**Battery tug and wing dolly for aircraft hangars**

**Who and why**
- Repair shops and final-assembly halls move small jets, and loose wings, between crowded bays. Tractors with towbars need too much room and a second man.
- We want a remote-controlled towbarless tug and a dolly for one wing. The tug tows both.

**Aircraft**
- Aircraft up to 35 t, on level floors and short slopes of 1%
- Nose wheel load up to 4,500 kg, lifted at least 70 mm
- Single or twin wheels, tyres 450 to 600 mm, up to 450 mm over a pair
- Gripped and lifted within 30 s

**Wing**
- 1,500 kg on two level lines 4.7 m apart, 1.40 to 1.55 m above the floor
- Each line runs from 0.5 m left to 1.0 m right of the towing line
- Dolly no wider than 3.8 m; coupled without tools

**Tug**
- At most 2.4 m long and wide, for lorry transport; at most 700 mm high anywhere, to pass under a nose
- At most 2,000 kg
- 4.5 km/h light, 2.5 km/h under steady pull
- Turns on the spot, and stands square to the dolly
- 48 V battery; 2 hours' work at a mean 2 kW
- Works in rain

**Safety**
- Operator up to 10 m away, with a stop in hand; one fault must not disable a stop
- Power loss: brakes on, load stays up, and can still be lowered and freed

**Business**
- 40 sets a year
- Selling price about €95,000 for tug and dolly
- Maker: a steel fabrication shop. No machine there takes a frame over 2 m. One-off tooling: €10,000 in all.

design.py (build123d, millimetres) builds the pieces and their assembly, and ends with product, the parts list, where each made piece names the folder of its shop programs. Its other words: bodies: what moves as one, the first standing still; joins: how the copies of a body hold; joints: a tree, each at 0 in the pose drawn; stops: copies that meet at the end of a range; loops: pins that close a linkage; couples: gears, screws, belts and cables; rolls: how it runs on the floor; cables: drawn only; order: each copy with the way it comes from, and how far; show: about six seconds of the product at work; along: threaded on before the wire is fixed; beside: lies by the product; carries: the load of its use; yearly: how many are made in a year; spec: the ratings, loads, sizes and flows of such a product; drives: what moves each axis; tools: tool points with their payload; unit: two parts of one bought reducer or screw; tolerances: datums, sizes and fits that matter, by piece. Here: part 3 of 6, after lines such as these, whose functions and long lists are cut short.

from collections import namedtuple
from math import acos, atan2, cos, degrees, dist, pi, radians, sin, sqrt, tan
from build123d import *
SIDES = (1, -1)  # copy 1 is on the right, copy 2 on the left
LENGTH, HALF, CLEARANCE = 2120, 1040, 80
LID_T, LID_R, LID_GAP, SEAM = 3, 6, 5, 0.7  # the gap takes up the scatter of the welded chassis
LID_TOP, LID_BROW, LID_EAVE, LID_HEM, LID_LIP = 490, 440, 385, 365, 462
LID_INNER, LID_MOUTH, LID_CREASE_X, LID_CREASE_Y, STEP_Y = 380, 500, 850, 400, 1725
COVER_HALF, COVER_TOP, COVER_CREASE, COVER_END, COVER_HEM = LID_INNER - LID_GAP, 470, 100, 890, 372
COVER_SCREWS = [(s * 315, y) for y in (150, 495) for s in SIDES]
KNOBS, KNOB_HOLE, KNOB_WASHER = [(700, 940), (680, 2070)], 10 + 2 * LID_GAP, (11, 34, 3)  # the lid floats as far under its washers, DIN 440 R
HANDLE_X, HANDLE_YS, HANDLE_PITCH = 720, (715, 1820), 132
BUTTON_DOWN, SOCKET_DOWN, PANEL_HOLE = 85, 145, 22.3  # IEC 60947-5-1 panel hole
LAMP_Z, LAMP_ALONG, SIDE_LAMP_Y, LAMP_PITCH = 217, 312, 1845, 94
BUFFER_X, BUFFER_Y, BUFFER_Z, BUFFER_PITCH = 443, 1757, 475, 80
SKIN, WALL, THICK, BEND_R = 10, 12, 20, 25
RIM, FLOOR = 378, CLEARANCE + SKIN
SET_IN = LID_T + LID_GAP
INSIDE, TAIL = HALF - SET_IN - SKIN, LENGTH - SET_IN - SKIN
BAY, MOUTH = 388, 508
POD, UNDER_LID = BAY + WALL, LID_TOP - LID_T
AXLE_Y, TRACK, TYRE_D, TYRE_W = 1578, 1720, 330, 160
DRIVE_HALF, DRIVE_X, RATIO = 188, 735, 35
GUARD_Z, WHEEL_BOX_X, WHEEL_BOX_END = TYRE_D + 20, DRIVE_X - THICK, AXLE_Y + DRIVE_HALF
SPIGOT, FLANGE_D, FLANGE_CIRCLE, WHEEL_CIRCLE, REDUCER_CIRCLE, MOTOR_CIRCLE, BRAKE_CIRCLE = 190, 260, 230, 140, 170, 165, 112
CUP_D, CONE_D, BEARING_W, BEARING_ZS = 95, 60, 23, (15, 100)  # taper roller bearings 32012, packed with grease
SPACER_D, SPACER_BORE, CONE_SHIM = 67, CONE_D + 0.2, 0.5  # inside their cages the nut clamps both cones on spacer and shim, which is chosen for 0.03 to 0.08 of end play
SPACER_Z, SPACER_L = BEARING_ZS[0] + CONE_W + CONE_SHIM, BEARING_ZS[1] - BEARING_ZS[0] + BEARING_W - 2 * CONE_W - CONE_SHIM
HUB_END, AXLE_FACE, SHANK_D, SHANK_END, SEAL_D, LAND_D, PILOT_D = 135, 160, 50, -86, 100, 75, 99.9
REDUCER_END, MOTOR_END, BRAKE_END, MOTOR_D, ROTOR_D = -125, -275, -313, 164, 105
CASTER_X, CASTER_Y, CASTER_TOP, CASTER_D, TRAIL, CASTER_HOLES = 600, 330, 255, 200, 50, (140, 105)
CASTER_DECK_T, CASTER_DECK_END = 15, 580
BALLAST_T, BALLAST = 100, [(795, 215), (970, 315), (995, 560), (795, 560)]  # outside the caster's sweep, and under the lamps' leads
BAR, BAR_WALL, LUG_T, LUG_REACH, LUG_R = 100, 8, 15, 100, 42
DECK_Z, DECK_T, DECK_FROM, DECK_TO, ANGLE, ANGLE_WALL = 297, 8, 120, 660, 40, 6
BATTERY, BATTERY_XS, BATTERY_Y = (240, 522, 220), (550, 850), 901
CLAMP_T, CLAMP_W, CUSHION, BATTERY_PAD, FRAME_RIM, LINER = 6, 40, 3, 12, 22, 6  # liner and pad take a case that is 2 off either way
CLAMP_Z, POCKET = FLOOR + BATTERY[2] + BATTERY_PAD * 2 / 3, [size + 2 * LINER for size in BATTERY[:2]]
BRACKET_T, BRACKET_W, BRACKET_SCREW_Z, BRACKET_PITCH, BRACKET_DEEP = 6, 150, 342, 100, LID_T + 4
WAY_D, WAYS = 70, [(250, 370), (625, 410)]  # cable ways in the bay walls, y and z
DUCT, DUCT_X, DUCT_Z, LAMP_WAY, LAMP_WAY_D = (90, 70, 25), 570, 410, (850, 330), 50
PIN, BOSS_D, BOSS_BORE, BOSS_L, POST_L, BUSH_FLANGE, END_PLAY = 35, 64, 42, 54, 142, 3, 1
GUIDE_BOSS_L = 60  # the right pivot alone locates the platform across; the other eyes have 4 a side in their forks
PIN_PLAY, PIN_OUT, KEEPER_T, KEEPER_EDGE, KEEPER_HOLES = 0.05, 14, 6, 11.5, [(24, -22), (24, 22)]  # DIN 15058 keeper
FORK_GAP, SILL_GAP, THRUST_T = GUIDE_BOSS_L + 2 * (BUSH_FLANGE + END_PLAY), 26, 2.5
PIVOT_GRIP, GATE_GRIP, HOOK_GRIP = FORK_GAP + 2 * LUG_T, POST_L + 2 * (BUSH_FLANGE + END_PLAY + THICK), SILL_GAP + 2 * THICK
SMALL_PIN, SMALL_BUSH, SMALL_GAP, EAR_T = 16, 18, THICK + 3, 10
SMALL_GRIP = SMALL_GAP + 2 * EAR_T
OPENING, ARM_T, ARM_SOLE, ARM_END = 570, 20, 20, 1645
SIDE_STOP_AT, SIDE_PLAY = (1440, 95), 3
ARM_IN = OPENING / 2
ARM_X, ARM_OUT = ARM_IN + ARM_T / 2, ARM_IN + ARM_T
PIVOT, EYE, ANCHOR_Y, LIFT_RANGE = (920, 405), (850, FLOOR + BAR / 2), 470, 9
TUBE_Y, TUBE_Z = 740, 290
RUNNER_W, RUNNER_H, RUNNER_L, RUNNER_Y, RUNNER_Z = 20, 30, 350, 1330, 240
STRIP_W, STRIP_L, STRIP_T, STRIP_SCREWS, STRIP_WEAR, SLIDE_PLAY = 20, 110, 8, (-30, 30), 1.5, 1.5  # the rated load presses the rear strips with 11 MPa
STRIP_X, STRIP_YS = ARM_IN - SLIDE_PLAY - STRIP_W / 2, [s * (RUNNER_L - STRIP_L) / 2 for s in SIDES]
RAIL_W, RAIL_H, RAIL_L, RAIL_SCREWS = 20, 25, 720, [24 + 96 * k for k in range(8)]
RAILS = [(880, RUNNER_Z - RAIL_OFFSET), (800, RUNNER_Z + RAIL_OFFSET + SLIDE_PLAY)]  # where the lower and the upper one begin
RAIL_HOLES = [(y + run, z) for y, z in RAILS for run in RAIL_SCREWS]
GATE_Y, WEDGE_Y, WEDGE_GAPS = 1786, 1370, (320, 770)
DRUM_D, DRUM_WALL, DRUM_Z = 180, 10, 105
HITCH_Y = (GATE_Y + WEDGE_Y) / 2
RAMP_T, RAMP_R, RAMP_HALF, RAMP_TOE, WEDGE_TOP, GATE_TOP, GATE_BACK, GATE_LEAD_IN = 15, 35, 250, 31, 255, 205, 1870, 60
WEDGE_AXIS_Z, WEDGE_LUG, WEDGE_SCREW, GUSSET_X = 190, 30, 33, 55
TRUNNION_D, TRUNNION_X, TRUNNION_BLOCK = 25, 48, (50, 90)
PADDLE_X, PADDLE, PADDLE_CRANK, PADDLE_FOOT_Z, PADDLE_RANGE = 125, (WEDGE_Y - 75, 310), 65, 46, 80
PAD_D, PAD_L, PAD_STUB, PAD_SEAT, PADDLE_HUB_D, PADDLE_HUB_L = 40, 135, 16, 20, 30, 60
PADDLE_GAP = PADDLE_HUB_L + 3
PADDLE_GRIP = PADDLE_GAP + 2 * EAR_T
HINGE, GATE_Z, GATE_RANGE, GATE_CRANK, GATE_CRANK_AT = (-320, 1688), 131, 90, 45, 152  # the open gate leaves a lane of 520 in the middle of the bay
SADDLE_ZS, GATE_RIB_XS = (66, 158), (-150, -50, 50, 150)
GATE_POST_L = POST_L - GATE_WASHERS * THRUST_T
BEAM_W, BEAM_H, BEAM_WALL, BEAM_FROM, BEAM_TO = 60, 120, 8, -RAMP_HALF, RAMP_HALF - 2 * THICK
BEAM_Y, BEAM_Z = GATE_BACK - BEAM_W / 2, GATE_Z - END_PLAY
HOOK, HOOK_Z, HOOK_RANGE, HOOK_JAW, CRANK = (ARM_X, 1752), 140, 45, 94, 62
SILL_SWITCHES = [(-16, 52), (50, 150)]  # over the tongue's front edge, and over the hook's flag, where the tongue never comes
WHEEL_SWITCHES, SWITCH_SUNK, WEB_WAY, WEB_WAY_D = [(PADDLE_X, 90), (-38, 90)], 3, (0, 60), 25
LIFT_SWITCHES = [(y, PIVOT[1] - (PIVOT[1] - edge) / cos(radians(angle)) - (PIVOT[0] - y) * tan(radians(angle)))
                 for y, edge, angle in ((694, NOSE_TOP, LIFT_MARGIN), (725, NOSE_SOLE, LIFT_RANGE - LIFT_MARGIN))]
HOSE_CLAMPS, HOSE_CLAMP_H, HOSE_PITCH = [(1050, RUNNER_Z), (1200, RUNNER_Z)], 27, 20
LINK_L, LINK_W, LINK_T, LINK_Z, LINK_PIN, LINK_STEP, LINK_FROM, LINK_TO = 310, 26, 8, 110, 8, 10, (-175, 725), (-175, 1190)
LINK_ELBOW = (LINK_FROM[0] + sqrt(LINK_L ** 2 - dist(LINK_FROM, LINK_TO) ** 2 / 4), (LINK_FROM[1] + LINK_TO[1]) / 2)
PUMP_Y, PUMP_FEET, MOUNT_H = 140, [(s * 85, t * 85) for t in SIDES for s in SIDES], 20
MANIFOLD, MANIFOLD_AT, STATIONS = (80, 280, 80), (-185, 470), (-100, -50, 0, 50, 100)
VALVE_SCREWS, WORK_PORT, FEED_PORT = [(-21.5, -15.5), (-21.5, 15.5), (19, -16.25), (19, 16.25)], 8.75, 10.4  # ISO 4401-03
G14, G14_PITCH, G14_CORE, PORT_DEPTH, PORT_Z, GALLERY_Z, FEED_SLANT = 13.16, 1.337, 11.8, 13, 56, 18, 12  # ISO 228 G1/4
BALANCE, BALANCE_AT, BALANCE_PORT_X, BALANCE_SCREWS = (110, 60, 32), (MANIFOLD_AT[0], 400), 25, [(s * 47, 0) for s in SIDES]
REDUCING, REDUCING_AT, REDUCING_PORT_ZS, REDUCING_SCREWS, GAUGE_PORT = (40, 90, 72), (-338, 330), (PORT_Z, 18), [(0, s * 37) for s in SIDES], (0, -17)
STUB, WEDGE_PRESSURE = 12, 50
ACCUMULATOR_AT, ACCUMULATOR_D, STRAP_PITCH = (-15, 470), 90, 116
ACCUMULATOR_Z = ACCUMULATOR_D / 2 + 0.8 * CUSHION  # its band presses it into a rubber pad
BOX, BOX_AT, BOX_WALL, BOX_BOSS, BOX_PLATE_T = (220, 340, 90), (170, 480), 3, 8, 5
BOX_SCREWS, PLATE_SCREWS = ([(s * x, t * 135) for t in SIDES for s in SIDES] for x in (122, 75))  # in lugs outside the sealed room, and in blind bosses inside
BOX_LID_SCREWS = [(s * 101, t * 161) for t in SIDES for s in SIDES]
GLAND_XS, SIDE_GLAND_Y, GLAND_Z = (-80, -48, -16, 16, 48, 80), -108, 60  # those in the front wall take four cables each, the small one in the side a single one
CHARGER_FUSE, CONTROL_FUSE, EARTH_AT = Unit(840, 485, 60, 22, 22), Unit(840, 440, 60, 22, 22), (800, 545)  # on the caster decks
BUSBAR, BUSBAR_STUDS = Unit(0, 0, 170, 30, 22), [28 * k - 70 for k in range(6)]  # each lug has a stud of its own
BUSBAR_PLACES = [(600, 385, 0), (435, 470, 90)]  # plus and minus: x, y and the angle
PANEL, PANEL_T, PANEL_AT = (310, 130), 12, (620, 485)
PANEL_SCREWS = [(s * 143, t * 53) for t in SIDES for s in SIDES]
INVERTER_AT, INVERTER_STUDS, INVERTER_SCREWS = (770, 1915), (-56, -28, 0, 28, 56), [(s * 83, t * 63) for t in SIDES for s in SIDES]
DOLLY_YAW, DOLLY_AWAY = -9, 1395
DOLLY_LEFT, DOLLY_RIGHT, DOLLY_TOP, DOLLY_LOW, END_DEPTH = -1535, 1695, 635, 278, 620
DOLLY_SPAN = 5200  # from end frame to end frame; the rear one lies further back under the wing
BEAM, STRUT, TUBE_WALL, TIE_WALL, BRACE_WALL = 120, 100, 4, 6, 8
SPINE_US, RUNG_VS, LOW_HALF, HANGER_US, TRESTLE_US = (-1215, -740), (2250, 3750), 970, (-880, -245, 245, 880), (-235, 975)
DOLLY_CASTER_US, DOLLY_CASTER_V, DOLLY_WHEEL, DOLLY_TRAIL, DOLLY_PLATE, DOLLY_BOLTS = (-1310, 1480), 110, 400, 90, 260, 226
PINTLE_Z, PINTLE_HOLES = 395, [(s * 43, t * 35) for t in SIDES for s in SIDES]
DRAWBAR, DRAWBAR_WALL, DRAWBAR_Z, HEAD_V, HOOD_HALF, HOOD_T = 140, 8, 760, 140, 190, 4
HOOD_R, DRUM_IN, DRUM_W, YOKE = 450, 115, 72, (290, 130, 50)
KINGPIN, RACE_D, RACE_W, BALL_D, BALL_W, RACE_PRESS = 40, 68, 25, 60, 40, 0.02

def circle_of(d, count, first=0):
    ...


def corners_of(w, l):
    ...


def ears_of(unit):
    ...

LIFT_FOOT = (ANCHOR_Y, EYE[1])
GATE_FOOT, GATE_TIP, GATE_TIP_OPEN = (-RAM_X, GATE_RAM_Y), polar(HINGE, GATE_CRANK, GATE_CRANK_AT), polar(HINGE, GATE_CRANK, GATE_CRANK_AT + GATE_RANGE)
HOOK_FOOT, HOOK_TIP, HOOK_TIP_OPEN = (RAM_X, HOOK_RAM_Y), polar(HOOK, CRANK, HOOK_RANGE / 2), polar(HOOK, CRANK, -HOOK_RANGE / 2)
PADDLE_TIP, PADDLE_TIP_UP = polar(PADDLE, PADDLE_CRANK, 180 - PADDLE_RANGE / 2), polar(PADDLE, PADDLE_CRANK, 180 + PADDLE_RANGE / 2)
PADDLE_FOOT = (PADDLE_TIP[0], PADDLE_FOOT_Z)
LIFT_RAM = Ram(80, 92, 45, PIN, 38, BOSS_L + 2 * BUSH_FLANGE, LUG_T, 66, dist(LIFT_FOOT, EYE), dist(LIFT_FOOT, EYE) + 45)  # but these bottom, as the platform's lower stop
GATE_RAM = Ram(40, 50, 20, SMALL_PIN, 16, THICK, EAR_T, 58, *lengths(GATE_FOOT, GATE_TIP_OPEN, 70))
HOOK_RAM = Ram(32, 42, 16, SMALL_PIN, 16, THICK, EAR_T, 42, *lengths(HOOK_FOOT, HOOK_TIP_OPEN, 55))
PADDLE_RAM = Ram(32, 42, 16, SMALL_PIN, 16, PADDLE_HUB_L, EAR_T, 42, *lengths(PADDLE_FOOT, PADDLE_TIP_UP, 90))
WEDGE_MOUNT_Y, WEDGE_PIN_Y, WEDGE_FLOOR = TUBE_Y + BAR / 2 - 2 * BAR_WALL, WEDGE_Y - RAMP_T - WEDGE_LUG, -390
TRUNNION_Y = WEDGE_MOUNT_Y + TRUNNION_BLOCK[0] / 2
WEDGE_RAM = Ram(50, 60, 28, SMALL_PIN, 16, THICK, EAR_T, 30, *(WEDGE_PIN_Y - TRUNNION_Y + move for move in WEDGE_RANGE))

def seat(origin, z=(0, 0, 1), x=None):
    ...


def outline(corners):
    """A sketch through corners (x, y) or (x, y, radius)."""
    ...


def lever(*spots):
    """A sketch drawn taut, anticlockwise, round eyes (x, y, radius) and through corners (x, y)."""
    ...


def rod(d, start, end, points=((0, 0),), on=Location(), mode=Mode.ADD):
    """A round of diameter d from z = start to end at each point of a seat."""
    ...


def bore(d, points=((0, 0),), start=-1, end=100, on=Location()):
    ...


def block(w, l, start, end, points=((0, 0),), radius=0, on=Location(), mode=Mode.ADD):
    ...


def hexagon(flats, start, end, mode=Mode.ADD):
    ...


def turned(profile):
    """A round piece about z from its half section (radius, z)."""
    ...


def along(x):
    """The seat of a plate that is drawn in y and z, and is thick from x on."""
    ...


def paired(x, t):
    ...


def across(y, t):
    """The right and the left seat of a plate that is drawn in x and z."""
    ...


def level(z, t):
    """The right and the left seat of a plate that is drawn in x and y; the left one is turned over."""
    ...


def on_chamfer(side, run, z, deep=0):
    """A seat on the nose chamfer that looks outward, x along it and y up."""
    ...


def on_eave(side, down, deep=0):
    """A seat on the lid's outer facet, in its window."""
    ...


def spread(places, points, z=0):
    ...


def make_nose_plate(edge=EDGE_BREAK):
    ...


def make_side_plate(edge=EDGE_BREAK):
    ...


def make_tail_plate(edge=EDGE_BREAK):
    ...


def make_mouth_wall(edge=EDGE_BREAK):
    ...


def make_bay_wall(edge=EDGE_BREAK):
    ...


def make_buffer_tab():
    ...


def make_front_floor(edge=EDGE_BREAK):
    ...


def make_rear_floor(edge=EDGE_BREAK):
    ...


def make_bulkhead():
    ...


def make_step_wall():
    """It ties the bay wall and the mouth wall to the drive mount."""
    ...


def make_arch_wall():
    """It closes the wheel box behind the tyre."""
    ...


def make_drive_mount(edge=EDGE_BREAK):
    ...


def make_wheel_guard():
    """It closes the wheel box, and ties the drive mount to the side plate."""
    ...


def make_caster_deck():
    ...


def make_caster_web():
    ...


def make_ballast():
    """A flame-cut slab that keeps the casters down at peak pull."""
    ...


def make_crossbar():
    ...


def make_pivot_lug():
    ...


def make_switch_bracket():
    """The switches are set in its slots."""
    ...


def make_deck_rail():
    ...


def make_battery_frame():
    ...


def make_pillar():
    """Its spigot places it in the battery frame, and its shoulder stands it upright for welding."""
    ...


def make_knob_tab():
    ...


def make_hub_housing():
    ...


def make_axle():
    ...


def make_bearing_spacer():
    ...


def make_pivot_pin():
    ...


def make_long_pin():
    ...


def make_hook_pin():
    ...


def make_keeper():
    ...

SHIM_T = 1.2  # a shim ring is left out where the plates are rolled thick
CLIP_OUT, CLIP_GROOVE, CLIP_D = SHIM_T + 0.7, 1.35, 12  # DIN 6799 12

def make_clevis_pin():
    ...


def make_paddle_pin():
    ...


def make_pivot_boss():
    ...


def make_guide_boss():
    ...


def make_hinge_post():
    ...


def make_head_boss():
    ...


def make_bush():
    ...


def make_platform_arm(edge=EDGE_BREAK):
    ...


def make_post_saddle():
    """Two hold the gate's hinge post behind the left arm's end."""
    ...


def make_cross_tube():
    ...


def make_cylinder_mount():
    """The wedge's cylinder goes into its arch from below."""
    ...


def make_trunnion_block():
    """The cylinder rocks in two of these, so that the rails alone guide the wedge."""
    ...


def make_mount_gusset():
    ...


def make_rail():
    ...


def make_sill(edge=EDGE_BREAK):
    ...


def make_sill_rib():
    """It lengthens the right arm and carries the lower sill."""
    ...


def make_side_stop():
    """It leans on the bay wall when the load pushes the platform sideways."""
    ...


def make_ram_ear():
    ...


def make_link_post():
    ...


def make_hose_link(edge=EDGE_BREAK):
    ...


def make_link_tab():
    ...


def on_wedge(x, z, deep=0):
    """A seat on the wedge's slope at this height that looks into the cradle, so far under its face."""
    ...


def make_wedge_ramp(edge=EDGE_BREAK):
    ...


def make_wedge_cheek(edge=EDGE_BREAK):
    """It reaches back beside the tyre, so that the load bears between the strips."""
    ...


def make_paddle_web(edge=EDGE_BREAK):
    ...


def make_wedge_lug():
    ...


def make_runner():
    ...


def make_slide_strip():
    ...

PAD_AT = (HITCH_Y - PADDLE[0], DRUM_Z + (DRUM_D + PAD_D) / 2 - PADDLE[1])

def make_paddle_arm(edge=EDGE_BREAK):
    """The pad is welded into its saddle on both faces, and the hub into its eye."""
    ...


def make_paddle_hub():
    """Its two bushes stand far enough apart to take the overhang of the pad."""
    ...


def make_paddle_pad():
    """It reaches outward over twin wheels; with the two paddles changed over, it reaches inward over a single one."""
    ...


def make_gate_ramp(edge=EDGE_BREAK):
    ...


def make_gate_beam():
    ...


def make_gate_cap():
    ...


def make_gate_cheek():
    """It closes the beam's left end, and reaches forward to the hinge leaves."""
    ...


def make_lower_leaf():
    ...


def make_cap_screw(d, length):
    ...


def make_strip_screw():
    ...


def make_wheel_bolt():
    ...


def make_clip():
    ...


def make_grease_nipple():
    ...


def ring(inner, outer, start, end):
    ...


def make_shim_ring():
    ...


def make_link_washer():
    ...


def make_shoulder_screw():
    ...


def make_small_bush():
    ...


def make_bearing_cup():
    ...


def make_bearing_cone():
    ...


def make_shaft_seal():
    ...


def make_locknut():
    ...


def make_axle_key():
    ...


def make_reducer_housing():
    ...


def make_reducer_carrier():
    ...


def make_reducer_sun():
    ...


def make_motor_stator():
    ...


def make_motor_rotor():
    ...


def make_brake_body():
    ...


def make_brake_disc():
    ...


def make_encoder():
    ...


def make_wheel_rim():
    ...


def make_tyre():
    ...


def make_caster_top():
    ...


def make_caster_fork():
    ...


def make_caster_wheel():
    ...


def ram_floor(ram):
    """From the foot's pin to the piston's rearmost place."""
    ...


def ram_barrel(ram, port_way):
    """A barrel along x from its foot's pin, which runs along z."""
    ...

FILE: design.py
def ram_rod(ram, floor):
    """Fork, rod and piston, from the fork's pin back along -x."""
    gap, root = (FORK_GAP if ram.pin == PIN else SMALL_GAP), ram.throat + 0.35 * ram.bore
    with BuildPart() as p:
        extrude(Pos(0, 0, -gap / 2 - ram.cheek) * lever((0, 0, ram.eye), (-root, ram.eye), (-root, -ram.eye)), gap + 2 * ram.cheek)
        block(2 * ram.throat, 4 * ram.eye, -gap / 2, gap / 2, mode=Mode.SUBTRACT)
        rod(ram.rod, floor - ram.short, 1 - root, on=along(0))
        rod(ram.bore - 0.1, floor - ram.short, floor - ram.short + 0.6 * ram.bore, on=along(0))
        bore(ram.pin, start=-gap)
        if ram.pin == PIN:
            bore(8, [(-x, y) for x, y in KEEPER_HOLES], -gap)
    return p.part


WEDGE_PORTS = [WEDGE_FLOOR + 4, WEDGE_FLOOR + 0.6 * WEDGE_RAM.bore + WEDGE_RAM.long - WEDGE_RAM.short]
CHECK_VALVE_END, CHECK_VALVE_PORTS = WEDGE_FLOOR + 55, (-42, -62)


def make_wedge_barrel():
    """Its check valves sit on the barrel and reach the rod side by a steel pipe, so that no hose holds the load."""
    gland, pipe, collar = WEDGE_PORTS[1], -WEDGE_RAM.outside / 2 - 12, 2 * TRUNNION_X - THICK - 4
    with BuildPart() as p:
        rod(WEDGE_RAM.outside, WEDGE_FLOOR - 15, gland + 30, on=along(0))
        block(collar, collar, -16, 16, radius=8, on=along(0))
        rod(TRUNNION_D, -TRUNNION_X - THICK / 2, TRUNNION_X + THICK / 2)
        block(60, 40, -75, -20, [(CHECK_VALVE_END - 30, 0)], 3)
        rod(18, 0, pipe - 7, [(x, 0) for x in (CHECK_VALVE_END - 15, gland)], seat((0, 0, 0), (0, 1, 0), (1, 0, 0)))
        rod(10, CHECK_VALVE_END - 15, gland, [(pipe, 0)], along(0))
        bore(WEDGE_RAM.bore, start=WEDGE_FLOOR, end=gland, on=along(0))
        bore(WEDGE_RAM.rod + 0.1, start=0, end=gland + 31, on=along(0))
    return p.part


def make_hose_clamp():
    with BuildPart() as p:
        block(30, 36, 0, HOSE_CLAMP_H, radius=3)
        bore(8, [(s * HOSE_PITCH / 2, HOSE_CLAMP_H / 2) for s in SIDES], -20, on=along(0))
        bore(6.6)
    return p.part


PUMP_AXIS, PUMP_STUDS, HAND_PUMP_AT = 100, (200, 230), (0, -30)


def make_power_unit():
    with BuildPart() as p:
        block(200, 200, 0, 6, radius=12)
        block(110, 140, 6, PUMP_AXIS + 75, radius=8)
        rod(130, 55, 255, [(0, PUMP_AXIS)], along(0))  # motor
        rod(135, -275, -55, [(0, PUMP_AXIS)], along(0))  # tank, with the filter in it
        rod(36, PUMP_AXIS, PUMP_AXIS + 92, [(-220, 0)])
        rod(20, PUMP_AXIS, PUMP_AXIS + 90, [(-25, 30), (25, 30)])
        rod(14, PUMP_AXIS, PUMP_AXIS + 80, [(x, 0) for x in PUMP_STUDS])
        bore(9, PUMP_FEET, end=7)
        bore(22, [HAND_PUMP_AT], PUMP_AXIS + 55, PUMP_AXIS + 76)
    return p.part


def make_hand_pump():
    with BuildPart() as p:
        rod(22, -16, 0)
        hexagon(32, 0, 12)
        rod(26, 12, 40)
        block(60, 24, 40, 64, [(-15, 0)], 4)
        rod(16, -280, -40, [(0, 52)], along(0))
    return p.part


def make_rubber_mount():
    with BuildPart() as p:
        rod(30, 0, MOUNT_H)
        rod(8, -SKIN, 0)
        bore(8, start=MOUNT_H - 12)
    return p.part


VALVE_H = 42


def make_valve():
    with BuildPart() as p:
        block(68, 46, 0, VALVE_H, radius=3)
        rod(44, -100, 100, [(0, 23)], along(0))
        rod(16, -107, 107, [(0, 23)], along(0))  # the buttons that work it by hand
        block(30, 30, 40, 68, [(s * 68, 0) for s in SIDES], 4)
        bore(5.5, VALVE_SCREWS)
        bore(9.5, VALVE_SCREWS, VALVE_H)
    return p.part


def make_hose_fitting():
    with BuildPart() as p:
        rod(G14, -11, 0)
        hexagon(19, 0, 8)
        rod(14, 8, 22)
        bore(6, start=-12)
    return p.part


def make_port_plug():
    with BuildPart() as p:
        rod(G14, -11, 0)
        rod(18, 0, 4)
        hexagon(6, -3, 4, Mode.SUBTRACT)
    return p.part


def make_counterbalance_valve():
    w, l, h = BALANCE
    with BuildPart() as p:
        block(w, l, 0, h, radius=3)
        rod(18, -l / 2 - STUB, l / 2 + STUB, [(s * BALANCE_PORT_X, h / 2) for s in SIDES], Location(Plane.XZ))
        for d, reach in ((24, 30), (14, 45)):  # the cartridge and the cap of its setting screw
            rod(d, w / 2, w / 2 + reach, [(0, h / 2)], along(0))
        bore(6.6, BALANCE_SCREWS)
    return p.part


def make_reducing_valve():
    w, l, h = REDUCING
    with BuildPart() as p:
        block(w, l, 0, h, radius=3)
        rod(18, -l / 2 - STUB, 0, [(0, z) for z in REDUCING_PORT_ZS], Location(Plane.XZ))
        for d, reach in ((24, 30), (14, 45)):
            rod(d, h, h + reach, [(0, 15)])
        bore(G14, [GAUGE_PORT], h - PORT_DEPTH)
        bore(6.6, REDUCING_SCREWS)
    return p.part


BLOCK_PORT = seat((0, 25, 97), (0, 1, 0))


def make_safety_block():
    with BuildPart() as p:
        block(40, 50, 86, 136, radius=3)
        bore(20, start=85, end=102)
        bore(G14, start=-PORT_DEPTH, end=1, on=BLOCK_PORT)
        rod(38, -40, -20, [(0, 112)], along(0))  # gauge
        rod(22, 25, 45, on=seat((0, 0, 123), (0, 1, 0)))  # drain knob
    return p.part


def make_transducer():
    with BuildPart() as p:
        rod(G14, -11, 0)
        hexagon(19, 0, 8)
        rod(19, 8, 34)
        rod(12, 34, 42)
    return p.part


def make_accumulator():
    r = ACCUMULATOR_D / 2
    with BuildPart() as p:
        turned([(0, -80), (r, -80, 32), (r, 80, 32), (10, 80), (10, 100), (0, 100)])
    return p.part


def make_band_clamp():
    r = ACCUMULATOR_D / 2
    with BuildPart() as p:
        extrude(Plane.XZ.offset(-15) * outline([(-r - 2, 0), (r + 2, 0), (r + 2, ACCUMULATOR_Z + r + 2, r + 1.9), (-r - 2, ACCUMULATOR_Z + r + 2, r + 1.9)]), 30)
        block(STRAP_PITCH + 18, 30, 0, 3)
        rod(ACCUMULATOR_D, -16, 16, [(0, ACCUMULATOR_Z)], Location(Plane.XZ), Mode.SUBTRACT)
        block(ACCUMULATOR_D, 32, -1, ACCUMULATOR_Z, mode=Mode.SUBTRACT)
        bore(6.6, [(s * STRAP_PITCH / 2, 0) for s in SIDES], end=4)
    return p.part


# ================================================================ bought: electrics and fittings
TERMINALS = [(s * 70, -BATTERY[1] / 2 + 45) for s in SIDES]


def make_battery():
    with BuildPart() as p:
        block(*BATTERY[:2], 0, BATTERY[2], radius=10)
        rod(18, BATTERY[2], BATTERY[2] + 12, TERMINALS)
        block(90, 16, BATTERY[2] - 40, BATTERY[2] - 15, [(0, s * BATTERY[1] / 2) for s in SIDES], mode=Mode.SUBTRACT)
    return p.part


def make_battery_pad():
    with BuildPart() as p:
        block(BATTERY[0] - 40, CLAMP_W, -BATTERY_PAD, 0)
    return p.part


def make_pocket_liner():
    with BuildPart() as p:
        block(*POCKET, 0, SKIN, radius=10 + LINER)
        block(*BATTERY[:2], -1, SKIN + 1, radius=10, mode=Mode.SUBTRACT)
    return p.part


def make_inverter():
    with BuildPart() as p:
        block(180, 140, 0, 8, radius=6)
        block(150, 112, 8, 62, radius=10)
        rod(16, 62, 76, [(x, -30) for x in INVERTER_STUDS])
        block(50, 22, 62, 78, [(0, 32)], 3)
        bore(6.6, INVERTER_SCREWS)
    return p.part


def make_charger():
    with BuildPart() as p:
        block(*PANEL, 0, PANEL_T, radius=6)
        block(260, PANEL[1] - 6, PANEL_T, 70, radius=8)
        block(4, PANEL[1] - 20, 70, 90, [(x, 0) for x in range(-120, 121, 20)])
        bore(6.6, PANEL_SCREWS)
    return p.part


def eared(unit, studs=0):
    """A unit in its case, with two ears and its terminal studs."""
    with BuildPart() as p:
        block(unit.w + 24, 16, 0, 4, radius=4)
        block(unit.w, unit.l, 0, unit.h, radius=4)
        if studs:
            rod(studs, unit.h, unit.h + 12, [(s * (unit.w / 2 - 14), 0) for s in SIDES])
        bore(4.5, [(x - unit.x, y - unit.y) for x, y in ears_of(unit)])
    return p.part


def make_busbar():
    with BuildPart() as p:
        add(eared(BUSBAR))
        rod(16, BUSBAR.h, BUSBAR.h + 12, [(x, 0) for x in BUSBAR_STUDS])
    return p.part


GLAND_SEATS = [seat((x, -BOX[1] / 2, GLAND_Z), (0, -1, 0)) for x in GLAND_XS]
SIDE_GLAND_SEAT = seat((-BOX[0] / 2, SIDE_GLAND_Y, GLAND_Z), (-1, 0, 0))


def make_control_box():
    w, l, h = BOX
    with BuildPart() as p:
        block(w, l, 0, h, radius=9)
        block(w - 2 * BOX_WALL, l - 2 * BOX_WALL, BOX_WALL, h + 1, radius=6, mode=Mode.SUBTRACT)
        rod(14, BOX_WALL, h, BOX_LID_SCREWS)
        bore(4, BOX_LID_SCREWS, h - 14)
        rod(12, BOX_WALL, BOX_BOSS, PLATE_SCREWS)
        bore(4, PLATE_SCREWS, 1.5)
        block(22, 20, 0, 4, [(x - x / abs(x) * 2, y) for x, y in BOX_SCREWS], 4)
        bore(6.6, BOX_SCREWS)
        for gland in GLAND_SEATS:
            bore(20, start=-BOX_WALL - 1, end=1, on=gland)
        bore(12, start=-BOX_WALL - 1, end=1, on=SIDE_GLAND_SEAT)
    return p.part


def make_box_lid():
    with BuildPart() as p:
        block(*BOX[:2], 0, 4, radius=9)
        bore(4.5, BOX_LID_SCREWS)
    return p.part


def make_gland():
    with BuildPart() as p:
        turned([(5, -9), (10, -9), (10, 0), (9.6, 0), (9.6, 6), (12, 6), (12, 21), (9, 28), (5, 28)])
        hexagon(24, 0, 4)
        bore(10, start=-10)
    return p.part


def make_small_gland():
    with BuildPart() as p:
        turned([(2.2, -8), (6, -8), (6, 0), (5.6, 0), (5.6, 5), (7.5, 5), (7.5, 16), (5, 21), (2.2, 21)])
        hexagon(15, 0, 3)
        bore(4.4, start=-9)
    return p.part


def grommet(d, wall):
    r = d / 2
    with BuildPart() as p:
        turned([(r - 3, -2), (r + 2, -2), (r + 2, 0), (r, 0), (r, wall), (r + 2, wall), (r + 2, wall + 2), (r - 3, wall + 2)])
    return p.part


def make_duct_grommet():
    w, l, r = DUCT
    with BuildPart() as p:
        for by, start, end in ((2, -2, 0), (0, 0, WALL), (2, WALL, WALL + 2)):
            block(w + 2 * by, l + 2 * by, start, end, radius=r + by)
        block(w - 6, l - 6, -3, WALL + 3, radius=r - 3, mode=Mode.SUBTRACT)
    return p.part


def pad(w, l, t):
    with BuildPart() as p:
        block(w, l, 0, t)
    return p.part


def make_proximity_switch():
    with BuildPart() as p:
        rod(18, 0, 40)
        rod(12, 40, 50)
    return p.part


def make_switch_nut():
    with BuildPart() as p:
        hexagon(24, 0, 4)
        bore(18)
    return p.part


def make_stop_button():
    with BuildPart() as p:
        turned([(0, -48), (9, -48), (9, -16), (11, -16), (11, 0), (15, 0), (15, 10), (10, 10), (10, 20), (20, 22), (20, 31, 4), (0, 36)])
    return p.part


def make_key_switch():
    with BuildPart() as p:
        turned([(0, -45), (9, -45), (9, -16), (11, -16), (11, 0), (24, 0), (24, 5), (16, 12), (0, 12)])
        block(2, 12, 6, 13, mode=Mode.SUBTRACT)
    return p.part


def make_socket():
    with BuildPart() as p:
        turned([(0, -30), (9, -30), (9, -16), (11, -16), (11, 0), (16, 0), (16, 4), (10, 4), (10, 14), (0, 14)])
    return p.part


def make_tether_plug():
    with BuildPart() as p:
        turned([(10, 4.5), (17, 4.5), (17, 34), (11, 42), (8, 100), (0, 100), (0, 14.5), (10, 14.5)])
    return p.part


def make_socket_cap():
    with BuildPart() as p:
        turned([(10, 4.5), (14, 4.5), (14, 18, 2), (0, 18), (0, 14.5), (10, 14.5)])
    return p.part


def make_panel_nut():
    with BuildPart() as p:
        hexagon(27, -6, 0)
        bore(22, start=-7)
    return p.part


def make_lamp():
    with BuildPart() as p:
        block(115, 52, 0, 20, radius=8)
        block(68, 24, 14, 21, [(0, -6)], 4, mode=Mode.SUBTRACT)
        rod(12, -SKIN - 4, 0)
        bore(5.5, [(s * LAMP_PITCH / 2, 0) for s in SIDES])
        bore(10.5, [(s * LAMP_PITCH / 2, 0) for s in SIDES], 8)
    return p.part


def make_lamp_lens():
    with BuildPart() as p:
        block(68, 24, 14, 20, [(0, -6)], 4)
    return p.part


def make_star_knob():
    with BuildPart() as p:
        turned([(0, -20), (5, -20), (5, 0), (11, 0), (11, 18), (26, 27), (26, 38, 4), (0, 39)])
        bore(14, circle_of(58, 7), 19)
    return p.part


def make_lid_handle():
    half = HANDLE_PITCH / 2
    with BuildPart() as p:
        extrude(along(-13) * outline([(-half - 11, 0), (-half + 11, 0), (-half + 14, 30, 10), (half - 14, 30, 10), (half - 11, 0), (half + 11, 0), (half + 6, 46, 22), (-half - 6, 46, 22)]), 26)
        bore(6, [(0, s * half) for s in SIDES], end=12)
    return p.part


def make_buffer():
    with BuildPart() as p:
        extrude(lever((-BUFFER_PITCH / 2, 0, 10), (0, -22), (BUFFER_PITCH / 2, 0, 10), (0, 22)), 3)
        turned([(0, 0), (27, 0), (26, 24, 10), (0, 32)])
        bore(6.6, [(s * BUFFER_PITCH / 2, 0) for s in SIDES])
    return p.part


def make_handset():
    with BuildPart() as p:
        block(260, 150, 0, 85, radius=28)
        fillet(p.edges().group_by(Axis.Z)[-1], 12)
        for x in (-70, 70):
            stick = Pos(x, -10, 85)
            rod(46, 0, 12, on=stick)
            rod(10, 12, 45, on=stick)
            rod(24, 45, 68, on=stick)
        rod(14, 85, 92, [(x, 48) for x in (-90, -60, -30, 30, 60, 90)])
        rod(18, 0, 100, [(0, 30)], seat((0, 0, 0), (0, 1, 0), (-1, 0, 0)))
    return p.part


def make_handset_stop():
    with BuildPart() as p:
        turned([(0, 0), (12, 0), (12, 12), (18, 14), (18, 22, 4), (0, 26)])
    return p.part


# ================================================================ places
OVER = Rot(180, 0, 0)
BULKHEADS, STEP_WALLS = across(AXLE_Y - DRIVE_HALF - WALL, WALL), across(STEP_Y - WALL, WALL)
DRIVES = [seat((s * DRIVE_X, AXLE_Y, TYRE_D / 2), (s, 0, 0), (0, s, 0)) for s in SIDES]
CASTERS = [Pos(s * CASTER_X, CASTER_Y, 0) for s in SIDES]
LAMPS = [on_chamfer(s, LAMP_ALONG, LAMP_Z, SET_IN) for s in SIDES] + [seat((s * (INSIDE + SKIN), SIDE_LAMP_Y, LAMP_Z), (s, 0, 0), (0, s, 0)) for s in SIDES]
BUFFERS = [Pos(s * BUFFER_X, BUFFER_Y, BUFFER_Z) for s in SIDES]
HANDLES = [Pos(s * HANDLE_X, y, LID_TOP) for s in SIDES for y in HANDLE_YS]

ON_LIDS = [Pos(s * x, y, LID_TOP) for s in SIDES for x, y in KNOBS]
BATTERIES = [Pos(s * x, BATTERY_Y, FLOOR) for s in SIDES for x in BATTERY_XS]
INVERTERS = [Pos(s * INVERTER_AT[0], INVERTER_AT[1], FLOOR) for s in SIDES]
ON_PANEL, ON_CHARGER = (Pos(s * PANEL_AT[0], PANEL_AT[1], CASTER_TOP + CASTER_DECK_T) for s in SIDES)
ON_DECK = Pos(0, 0, CASTER_TOP + CASTER_DECK_T)
PLUS_BAR, MINUS_BAR = (ON_DECK * Location((x, y, 0), (0, 0, angle)) for x, y, angle in BUSBAR_PLACES)
ON_EARTH = ON_DECK * Pos(-EARTH_AT[0], EARTH_AT[1], 0)
ON_PUMP = Pos(0, PUMP_Y, FLOOR + MOUNT_H)
ON_MANIFOLD, ON_BOX, ON_STRAP = (Pos(*at, DECK_Z + DECK_T) for at in (MANIFOLD_AT, BOX_AT, ACCUMULATOR_AT))
IN_BOX = ON_BOX * Pos(0, 0, BOX_BOSS + BOX_PLATE_T)
VALVES = [ON_MANIFOLD * Pos(0, y, MANIFOLD[2]) for y in STATIONS]
PANEL_SWITCHES = [on_eave(s, down, BRACKET_DEEP) for down in (BUTTON_DOWN, SOCKET_DOWN) for s in SIDES]
HANDSET = Location((2130, -720, 0), (0, 0, 36))  # on the floor at the tether's end
PROPS = [Pos(x, -720, 0) for x in (2450, 2600)]  # beside the handset until they are needed
HITCH, DOLLY = Pos(0, HITCH_Y, DRUM_Z), Location((0, HITCH_Y, 0), (0, 0, DOLLY_YAW))
UNDER_BALL = DOLLY * Pos(0, 0, DRUM_Z - BALL_W / 2 - WALL)
FRONT = DOLLY * Pos(0, DOLLY_AWAY, 0)
ENDS = [FRONT, FRONT * Pos(0, DOLLY_SPAN, 0)]
SECOND = END_DEPTH - BEAM / 2
INNER_VS = (SECOND, DOLLY_SPAN + BEAM / 2)  # the two beams that the spine joins
DOLLY_CASTERS = [FRONT * Pos(u, v, 0) for v in (DOLLY_CASTER_V, DOLLY_SPAN + END_DEPTH - DOLLY_CASTER_V) for u in DOLLY_CASTER_US]
DOLLY_FORKS = [Pos(caster.position) for caster in DOLLY_CASTERS[:2]]  # the front pair swivels; the rear pair is fixed, so that the dolly tracks
DOLLY_WHEELS = [place * seat((0, trail, DOLLY_WHEEL / 2), (1, 0, 0)) for places, trail in ((DOLLY_FORKS, DOLLY_TRAIL), (DOLLY_CASTERS[2:], 0)) for place in places]
HANGERS = [(u, BEAM / 2) for u in HANGER_US] + [(u, v) for v in INNER_VS for u in SPINE_US + HANGER_US[3:]] + [(u, v) for v in RUNG_VS for u in SPINE_US]
VENT_AFT = Rot(0, 0, 180)  # the uprights show a plain face to the front
TRESTLES = [FRONT * Pos(u, v, 0) for v in INNER_VS for u in TRESTLE_US]
PINTLES = [FRONT * seat((u, -THICK, PINTLE_Z), (0, -1, 0), (1, 0, 0)) for u in HANGER_US[::3]]
HEAD = FRONT * Pos(0, HEAD_V, DRAWBAR_Z)
HEAD_HALF = GATE_GRIP / 2

PIVOT_PINS = [seat((s * (ARM_X - PIVOT_GRIP / 2), y, z), (-s, 0, 0), (0, -1, 0)) for y, z in (PIVOT, LIFT_FOOT) for s in SIDES]
LIFT_PINS = [seat((s * (ARM_X - PIVOT_GRIP / 2), *EYE), (-s, 0, 0), (0, -1, 0)) for s in SIDES]
GATE_PIN = Pos(*HINGE, BEAM_Z + GATE_GRIP / 2)
HEAD_PIN = HEAD * seat((HEAD_HALF, 0, 0), (1, 0, 0), (0, 1, 0))
HOOK_PIN = seat((*HOOK, HOOK_Z + HOOK_GRIP / 2), x=(0, -1, 0))
KEPT = PIVOT_PINS + LIFT_PINS + [GATE_PIN, HEAD_PIN, HOOK_PIN]
BOSSES = [seat((s * ARM_X, y, z), (1, 0, 0)) for y, z in (PIVOT, EYE) for s in SIDES]
HINGE_POST, HEAD_BOSS = Pos(*HINGE, GATE_Z - (POST_L - GATE_POST_L) / 2), HEAD * seat((0, 0, 0), (1, 0, 0))
BUSHES = [place * flip * Pos(0, 0, length / 2) for places, length in ((BOSSES[:1], GUIDE_BOSS_L), (BOSSES[1:], BOSS_L), ([HINGE_POST], GATE_POST_L), ([HEAD_BOSS], POST_L))
          for place in places for flip in (Location(), OVER)]
CRANK_Z = BEAM_Z + (GATE_GRIP - THICK) / 2
PADDLE_XS = [s * PADDLE_X for s in SIDES]
CLEVISES = [
    *[Pos(*at, CRANK_Z) for at in (GATE_FOOT, GATE_TIP)],
    *[Pos(*at, HOOK_Z) for at in (HOOK_FOOT, HOOK_TIP)],
    seat((0, WEDGE_PIN_Y, WEDGE_AXIS_Z), (-1, 0, 0), (0, 0, -1)),
    *[seat((x, *at), (-x, 0, 0), (0, 1, 0)) for at in (PADDLE_TIP, PADDLE, PADDLE_FOOT) for x in PADDLE_XS],
]
SHORT_PINS, PADDLE_PIVOTS = 7, CLEVISES[7:9]
GRIPS = [SMALL_GRIP if k < SHORT_PINS else PADDLE_GRIP for k in range(len(CLEVISES))]


def ram_seats(foot, tip, pin):
    """Where a cylinder's barrel and its rod stand."""
    return [seat(end, pin, Vector(tip) - Vector(foot)) for end in (foot, tip)]


LIFT_RAMS = [ram_seats((s * ARM_X, *LIFT_FOOT), (s * ARM_X, *EYE), (1, 0, 0)) for s in SIDES]
GATE_SEATS = ram_seats((*GATE_FOOT, CRANK_Z), (*GATE_TIP, CRANK_Z), (0, 0, 1))
HOOK_SEATS = ram_seats((*HOOK_FOOT, HOOK_Z), (*HOOK_TIP, HOOK_Z), (0, 0, 1))
PADDLE_RAMS = [ram_seats((x, *PADDLE_FOOT), (x, *PADDLE_TIP), (1, 0, 0)) for x in PADDLE_XS]
WEDGE_SEAT = seat((0, TRUNNION_Y, WEDGE_AXIS_Z), (1, 0, 0), (0, 1, 0))
WEDGE = Pos(0, WEDGE_Y, 0)
STRIPS = [Pos(s * STRIP_X, RUNNER_Y + y, RUNNER_Z) * flip * Pos(0, 0, RUNNER_H / 2) for s in SIDES for flip in (Location(), OVER) for y in STRIP_YS]
PADS = [seat((x, HITCH_Y, PADDLE[1] + PAD_AT[1]), (x, 0, 0), (0, 1, 0)) for x in PADDLE_XS]
LINKS = [seat((*a, z), x=(b[0] - a[0], b[1] - a[1], 0)) for a, b, z in ((LINK_FROM, LINK_ELBOW, LINK_Z), (LINK_ELBOW, LINK_TO, LINK_Z - LINK_STEP))]
LINK_PINS = [*[link * OVER for link in LINKS], Pos(*LINK_TO, LINK_Z + LINK_T)]
ON_ARMS = lambda points: [seat((s * ARM_OUT, y, z), (s, 0, 0), (0, 1, 0)) for s in SIDES for y, z in points]
ON_ACCUMULATOR = ON_STRAP * seat((0, 0, ACCUMULATOR_Z), (0, 1, 0), (-1, 0, 0))
ON_BALANCE, ON_REDUCING = Pos(*BALANCE_AT, DECK_Z - BALANCE[2]), Pos(*REDUCING_AT, DECK_Z + DECK_T)
TRANSDUCERS = [ON_REDUCING * Pos(*GAUGE_PORT, REDUCING[2]), ON_ACCUMULATOR * BLOCK_PORT]  # behind the seated valves of wedge and paddles
SWITCHES = [
    *[seat((ARM_OUT + 3, y, z), (1, 0, 0)) for y, z in LIFT_SWITCHES],
    *[Pos(HOOK[0] + x, HOOK[1] + y, HOOK_Z + SILL_GAP / 2 + 0.5) for x, y in SILL_SWITCHES],
    *[WEDGE * on_wedge(x, z, SWITCH_SUNK) * OVER for x, z in WHEEL_SWITCHES],
]
SWITCH_NUTS = [switch * Pos(0, 0, z) for switch, z in zip(SWITCHES + SWITCHES[:2], 2 * [5 + SKIN] + 2 * [THICK - 0.5] + 2 * [RAMP_T - SWITCH_SUNK] + 2 * [1])]  # behind each plate, and in front of the slots


def lying(u, v, z):
    """The seat of a tube that runs across."""
    return seat((u, v, z), (1, 0, 0), (0, 1, 0))


def running(u, v, z):
    """The seat of a tube that runs back."""
    return seat((u, v, z), (0, 1, 0), (1, 0, 0))


def each(places, part):
    return [place * part for place in places]


if __name__ == "__main__":
    m4x10, m6x16, m8x16, m12x25, m12x30 = make_cap_screw(4, 10), make_cap_screw(6, 16), make_cap_screw(8, 16), make_cap_screw(12, 25), make_cap_screw(12, 30)
    assembly = Compound(children=[
        *each(level(CLEARANCE, SKIN), make_front_floor()),  # Front floor
        *each(level(CLEARANCE, SKIN), make_rear_floor()),  # Rear floor
        *each(paired(BAY, WALL), make_bay_wall()),  # Bay wall
        *each(BULKHEADS, make_bulkhead()),  # Bulkhead
        *each(STEP_WALLS, make_step_wall()),  # Step wall
        *each(across(WHEEL_BOX_END, WALL), make_arch_wall()),  # Arch wall
        *each(spread(DRIVES, [(0, 0)], -THICK), make_drive_mount()),  # Drive mount
        *each([Pos(s * (DRIVE_X + INSIDE) / 2, AXLE_Y, GUARD_Z) for s in SIDES], make_wheel_guard()),  # Wheel guard
        *each(paired(MOUTH, SKIN), make_mouth_wall()),  # Mouth wall
        *each(across(TAIL, SKIN), make_tail_plate()),  # Tail plate
        *each(paired(INSIDE, SKIN), make_side_plate()),  # Side plate
        Location() * make_nose_plate(),  # Nose plate-1
        *each(across(CASTER_DECK_END - SKIN, SKIN), make_caster_web()),  # Caster web
        *each(level(CASTER_TOP, CASTER_DECK_T), make_caster_deck()),  # Caster deck
        *each(level(FLOOR, BALLAST_T), make_ballast()),  # Ballast
        *each([lying(-BAY, y - LUG_REACH - BAR / 2, z) for y, z in (PIVOT, LIFT_FOOT)], make_crossbar()),  # Crossbar
        *each([pin * Pos(0, 0, -z) for pin in PIVOT_PINS for z in (LUG_T, PIVOT_GRIP)], make_pivot_lug()),  # Pivot lug
        along(ARM_OUT + 8) * make_switch_bracket(),  # Switch bracket-1
        *each([seat((BAY, DECK_FROM, DECK_Z), (0, 1, 0), (0, 0, -1)), seat((-BAY, DECK_TO, DECK_Z), (0, -1, 0), (0, 0, -1))], make_deck_rail()),  # Deck rail
        *each([Pos(s * KNOBS[0][0], BATTERY_Y, FLOOR) for s in SIDES], make_battery_frame()),  # Battery frame
        *each([Pos(s * KNOBS[0][0], KNOBS[0][1], FLOOR + SKIN) for s in SIDES], make_pillar()),  # Pillar
        *each([Pos(s * KNOBS[1][0], KNOBS[1][1], UNDER_LID - SKIN) for s in SIDES], make_knob_tab()),  # Knob tab
        *each(level(BUFFER_Z - SKIN, SKIN), make_buffer_tab()),  # Buffer tab
        *each(spread(paired(BAY, WALL), WAYS), grommet(WAY_D, WALL)),  # Wall grommet
        *each(spread(level(CASTER_TOP, CASTER_DECK_T), [LAMP_WAY]), grommet(LAMP_WAY_D, CASTER_DECK_T)),  # Deck grommet
        *each(spread(BULKHEADS + STEP_WALLS, [(DUCT_X, DUCT_Z)]), make_duct_grommet()),  # Duct grommet
        *each([Pos(s * COVER_SCREWS[0][0], PIVOT[0] - LUG_REACH - BAR / 2, PIVOT[1] + BAR / 2) for s in SIDES], pad(40, 40, COVER_TOP - LID_T - PIVOT[1] - BAR / 2)),  # Cover pad
        *each(DRIVES, make_hub_housing()),  # Hub housing
        *each(spread(DRIVES, circle_of(FLANGE_CIRCLE, 8, 22.5), THICK), make_cap_screw(16, 40)),  # Drive screw
        *each(CUPS := [d * Pos(0, 0, z) * flip for d in DRIVES for z, flip in ((BEARING_ZS[0], Location()), (BEARING_ZS[1] + BEARING_W, OVER))], make_bearing_cup()),  # Bearing cup
        *each(CUPS, make_bearing_cone()),  # Bearing cone
        *each(DRIVES, make_shaft_seal()),  # Shaft seal
        *each(DRIVES, make_axle()),  # Axle
        *each(spread(DRIVES, [(0, 0)], SPACER_Z), make_bearing_spacer()),  # Bearing spacer
        *each(spread(DRIVES, [(0, 0)], SPACER_Z - CONE_SHIM), ring(CONE_D + 0.1, SPACER_D, 0, CONE_SHIM)),  # Bearing shim
        *each(DRIVES, make_locknut()),  # Locknut
        *each([d * Rot(0, 0, angle) for d in DRIVES for angle in (0, 180)], make_axle_key()),  # Axle key
        *each(DRIVES, make_reducer_housing()),  # Reducer housing
        *each(DRIVES, make_reducer_carrier()),  # Reducer carrier
        *each(DRIVES, make_reducer_sun()),  # Reducer sun
        *each([p * OVER for p in spread(DRIVES, circle_of(REDUCER_CIRCLE, 8, 22.5), -THICK - 12)], make_cap_screw(10, 30)),  # Reducer screw
        *each(DRIVES, make_motor_stator()),  # Motor stator
        *each(DRIVES, make_motor_rotor()),  # Motor rotor
        *each([p * OVER for p in spread(DRIVES, circle_of(MOTOR_CIRCLE, 4, 45), REDUCER_END - 10)], make_cap_screw(8, 20)),  # Motor screw
        *each(DRIVES, make_brake_body()),  # Brake body
        *each(DRIVES, make_brake_disc()),  # Brake disc
        *each([p * OVER for p in spread(DRIVES, circle_of(BRAKE_CIRCLE, 3, 30), BRAKE_END)], make_cap_screw(6, 50)),  # Brake screw
        *each(DRIVES, make_encoder()),  # Encoder
        *each([p * OVER for p in spread(DRIVES, circle_of(56, 2), BRAKE_END - 3)], m4x10),  # Encoder screw
        *each(DRIVES, make_wheel_rim()),  # Wheel rim
        *each(DRIVES, make_tyre()),  # Tyre
        *each(spread(DRIVES, circle_of(WHEEL_CIRCLE, 5), AXLE_FACE + 16), make_wheel_bolt()),  # Wheel bolt
        *each(CASTERS, make_caster_top()),  # Caster top
        *each(CASTERS, make_caster_fork()),  # Caster fork
        *each([c * seat((s * 12.5, TRAIL, CASTER_D / 2), (s, 0, 0)) for c in CASTERS for s in SIDES], make_caster_wheel()),  # Caster wheel
        *each([p * OVER for p in spread(CASTERS, corners_of(*CASTER_HOLES), CASTER_TOP - 12)], m12x25),  # Caster screw
        *each(paired(ARM_IN, ARM_T), make_platform_arm()),  # Platform arm
        lying(-ARM_IN, TUBE_Y, TUBE_Z) * make_cross_tube(),  # Cross tube-1
        seat((0, WEDGE_MOUNT_Y, WEDGE_AXIS_Z), (0, -1, 0), (1, 0, 0)) * make_cylinder_mount(),  # Cylinder mount-1
        *each(paired(GUSSET_X, LUG_T), make_mount_gusset()),  # Mount gusset
        *each([running(s * (ARM_IN - RAIL_W / 2), y, z) for s in SIDES for y, z in RAILS], make_rail()),  # Rail
        *each(ON_ARMS(RAIL_HOLES), make_cap_screw(10, 35)),  # Rail screw
        BOSSES[0] * Pos(0, 0, -GUIDE_BOSS_L / 2) * make_guide_boss(),  # Guide boss-1
        *each(spread(BOSSES[1:], [(0, 0)], -BOSS_L / 2), make_pivot_boss()),  # Pivot boss
        *each([Pos(*HINGE, z) for z in SADDLE_ZS], make_post_saddle()),  # Post saddle
        HINGE_POST * Pos(0, 0, -GATE_POST_L / 2) * make_hinge_post(),  # Hinge post-1
        HEAD_BOSS * Pos(0, 0, -POST_L / 2) * make_head_boss(),  # Head boss-1
        *each(BUSHES, make_bush()),  # Bush
        *each([Pos(*HOOK, HOOK_Z + z) for z in (-HOOK_GRIP / 2, HOOK_GRIP / 2 - THICK)], make_sill()),  # Sill
        along(ARM_IN) * make_sill_rib(),  # Sill rib-1
        *each(spread(level(SIDE_STOP_AT[1], THICK), [(ARM_OUT, SIDE_STOP_AT[0])]), make_side_stop()),  # Side stop
        *each([seat((*at, z + dz), x=(-at[0], 0, 0)) for at, z in ((GATE_FOOT, CRANK_Z), (HOOK_FOOT, HOOK_Z)) for dz in (-SMALL_GRIP / 2, SMALL_GAP / 2)], make_ram_ear()),  # Ram ear
        *each(PIVOT_PINS + LIFT_PINS, make_pivot_pin()),  # Pivot pin
        *each([GATE_PIN, HEAD_PIN], make_long_pin()),  # Long pin
        HOOK_PIN * make_hook_pin(),  # Hook pin-1
        *each(KEPT, make_keeper()),  # Keeper
        *each(spread(KEPT, KEEPER_HOLES, KEEPER_T), make_cap_screw(8, 20)),  # Keeper screw
        *each([*spread(KEPT, [(0, 0)], PIN_OUT), HITCH * seat((0, -YOKE[1] / 2, 0), (0, -1, 0))], make_grease_nipple()),  # Grease nipple
        *each(spread(CLEVISES[:SHORT_PINS], [(0, 0)], SMALL_GRIP / 2), make_clevis_pin()),  # Clevis pin
        *each(spread(CLEVISES[SHORT_PINS:], [(0, 0)], PADDLE_GRIP / 2), make_paddle_pin()),  # Paddle pin
        *each([pin * Location((0, 0, -grip / 2 - CLIP_OUT - 1.32), (0, 0, 180)) for pin, grip in zip(CLEVISES, GRIPS)], make_clip()),  # Clip
        *each([pin * Pos(0, 0, -grip / 2 - SHIM_T) for pin, grip in zip(CLEVISES, GRIPS)]
              + [pin * flip * Pos(0, 0, -PADDLE_GAP / 2) for pin in PADDLE_PIVOTS for flip in (Location(), OVER)], make_shim_ring()),  # Shim ring
        *each(spread([CLEVISES[k] for k in (1, 3, 5, 6)], [(0, 0)], -THICK / 2)
              + [pin * flip * Pos(0, 0, -PADDLE_HUB_L / 2) for pin in PADDLE_PIVOTS for flip in (Location(), OVER)], make_small_bush()),  # Small bush
        *each([foot for foot, _ in LIFT_RAMS], ram_barrel(LIFT_RAM, (0, 1, 0))),  # Lift barrel
        *each([tip for _, tip in LIFT_RAMS], ram_rod(LIFT_RAM, ram_floor(LIFT_RAM))),  # Lift rod
        WEDGE_SEAT * make_wedge_barrel(),  # Wedge barrel-1
        WEDGE_SEAT * Pos(WEDGE_PIN_Y - TRUNNION_Y, 0, 0) * ram_rod(WEDGE_RAM, WEDGE_FLOOR),  # Wedge rod-1
        *each([WEDGE_SEAT * Pos(0, 0, s * TRUNNION_X - THICK / 2) for s in SIDES], make_trunnion_block()),  # Trunnion block
        *each(spread([WEDGE_SEAT * along(TRUNNION_BLOCK[0] / 2)], corners_of(2 * WEDGE_SCREW, 2 * TRUNNION_X)), make_cap_screw(10, 65)),  # Cylinder screw
        GATE_SEATS[0] * ram_barrel(GATE_RAM, (0, 0, 1)),  # Gate barrel-1
        GATE_SEATS[1] * ram_rod(GATE_RAM, ram_floor(GATE_RAM)),  # Gate rod-1
        HOOK_SEATS[0] * ram_barrel(HOOK_RAM, (0, 0, 1)),  # Hook barrel-1
        HOOK_SEATS[1] * ram_rod(HOOK_RAM, ram_floor(HOOK_RAM)),  # Hook rod-1
        *each([foot for foot, _ in PADDLE_RAMS], ram_barrel(PADDLE_RAM, (0, 1, 0))),  # Paddle barrel
        *each([tip for _, tip in PADDLE_RAMS], ram_rod(PADDLE_RAM, ram_floor(PADDLE_RAM))),  # Paddle rod
        WEDGE * make_wedge_ramp(),  # Wedge ramp-1
        *each([WEDGE * side for side in paired(RAMP_HALF, WALL)], make_wedge_cheek()),  # Wedge cheek
        *each([WEDGE * along(x + dx) for x in PADDLE_XS for dx in (-PADDLE_GRIP / 2, PADDLE_GAP / 2)], make_paddle_web()),  # Paddle web
        WEDGE * along(PADDLE_X - PADDLE_GRIP / 2) * Pos(*WEB_WAY, 0) * grommet(WEB_WAY_D, EAR_T),  # Web grommet-1
        WEDGE * along(-THICK / 2) * make_wedge_lug(),  # Wedge lug-1
        *each([seat((s * (RAMP_HALF + WALL + RUNNER_W / 2), RUNNER_Y, RUNNER_Z), x=(s, 0, 0)) for s in SIDES], make_runner()),  # Runner
        *each(STRIPS, make_slide_strip()),  # Slide strip
        *each(spread(STRIPS, [(0, y) for y in STRIP_SCREWS], STRIP_T - STRIP_WEAR), make_strip_screw()),  # Strip screw
        *each([seat((x - THICK / 2, *PADDLE), (1, 0, 0), (0, 1, 0)) for x in PADDLE_XS], make_paddle_arm()),  # Paddle arm
        *each(PADS, make_paddle_pad()),  # Paddle pad
        *each(spread(PADDLE_PIVOTS, [(0, 0)], -PADDLE_HUB_L / 2), make_paddle_hub()),  # Paddle hub
        Pos(*LINK_FROM, LINK_Z + LINK_STEP) * make_link_post(),  # Link post-1
        *each(LINKS, make_hose_link()),  # Hose link
        Pos(*LINK_TO, LINK_Z) * make_link_tab(),  # Link tab-1
        *each(LINK_PINS, make_shoulder_screw()),  # Link screw
        *each(spread(LINK_PINS, [(0, 0)], -LINK_STEP), make_link_washer()),  # Link washer
        *each(ON_ARMS(HOSE_CLAMPS), make_hose_clamp()),  # Hose clamp
        *each(spread(ON_ARMS(HOSE_CLAMPS), [(0, 0)], HOSE_CLAMP_H), make_cap_screw(6, 40)),  # Hose clamp screw
        Location() * make_gate_ramp(),  # Gate ramp-1
        lying(BEAM_FROM, BEAM_Y, BEAM_Z) * make_gate_beam(),  # Gate beam-1
        along(BEAM_TO) * make_gate_cap(),  # Gate cap-1
        along(BEAM_FROM - THICK) * make_gate_cheek(),  # Gate cheek-1
        Pos(*HINGE, BEAM_Z - GATE_GRIP / 2) * make_lower_leaf(),  # Lower leaf-1
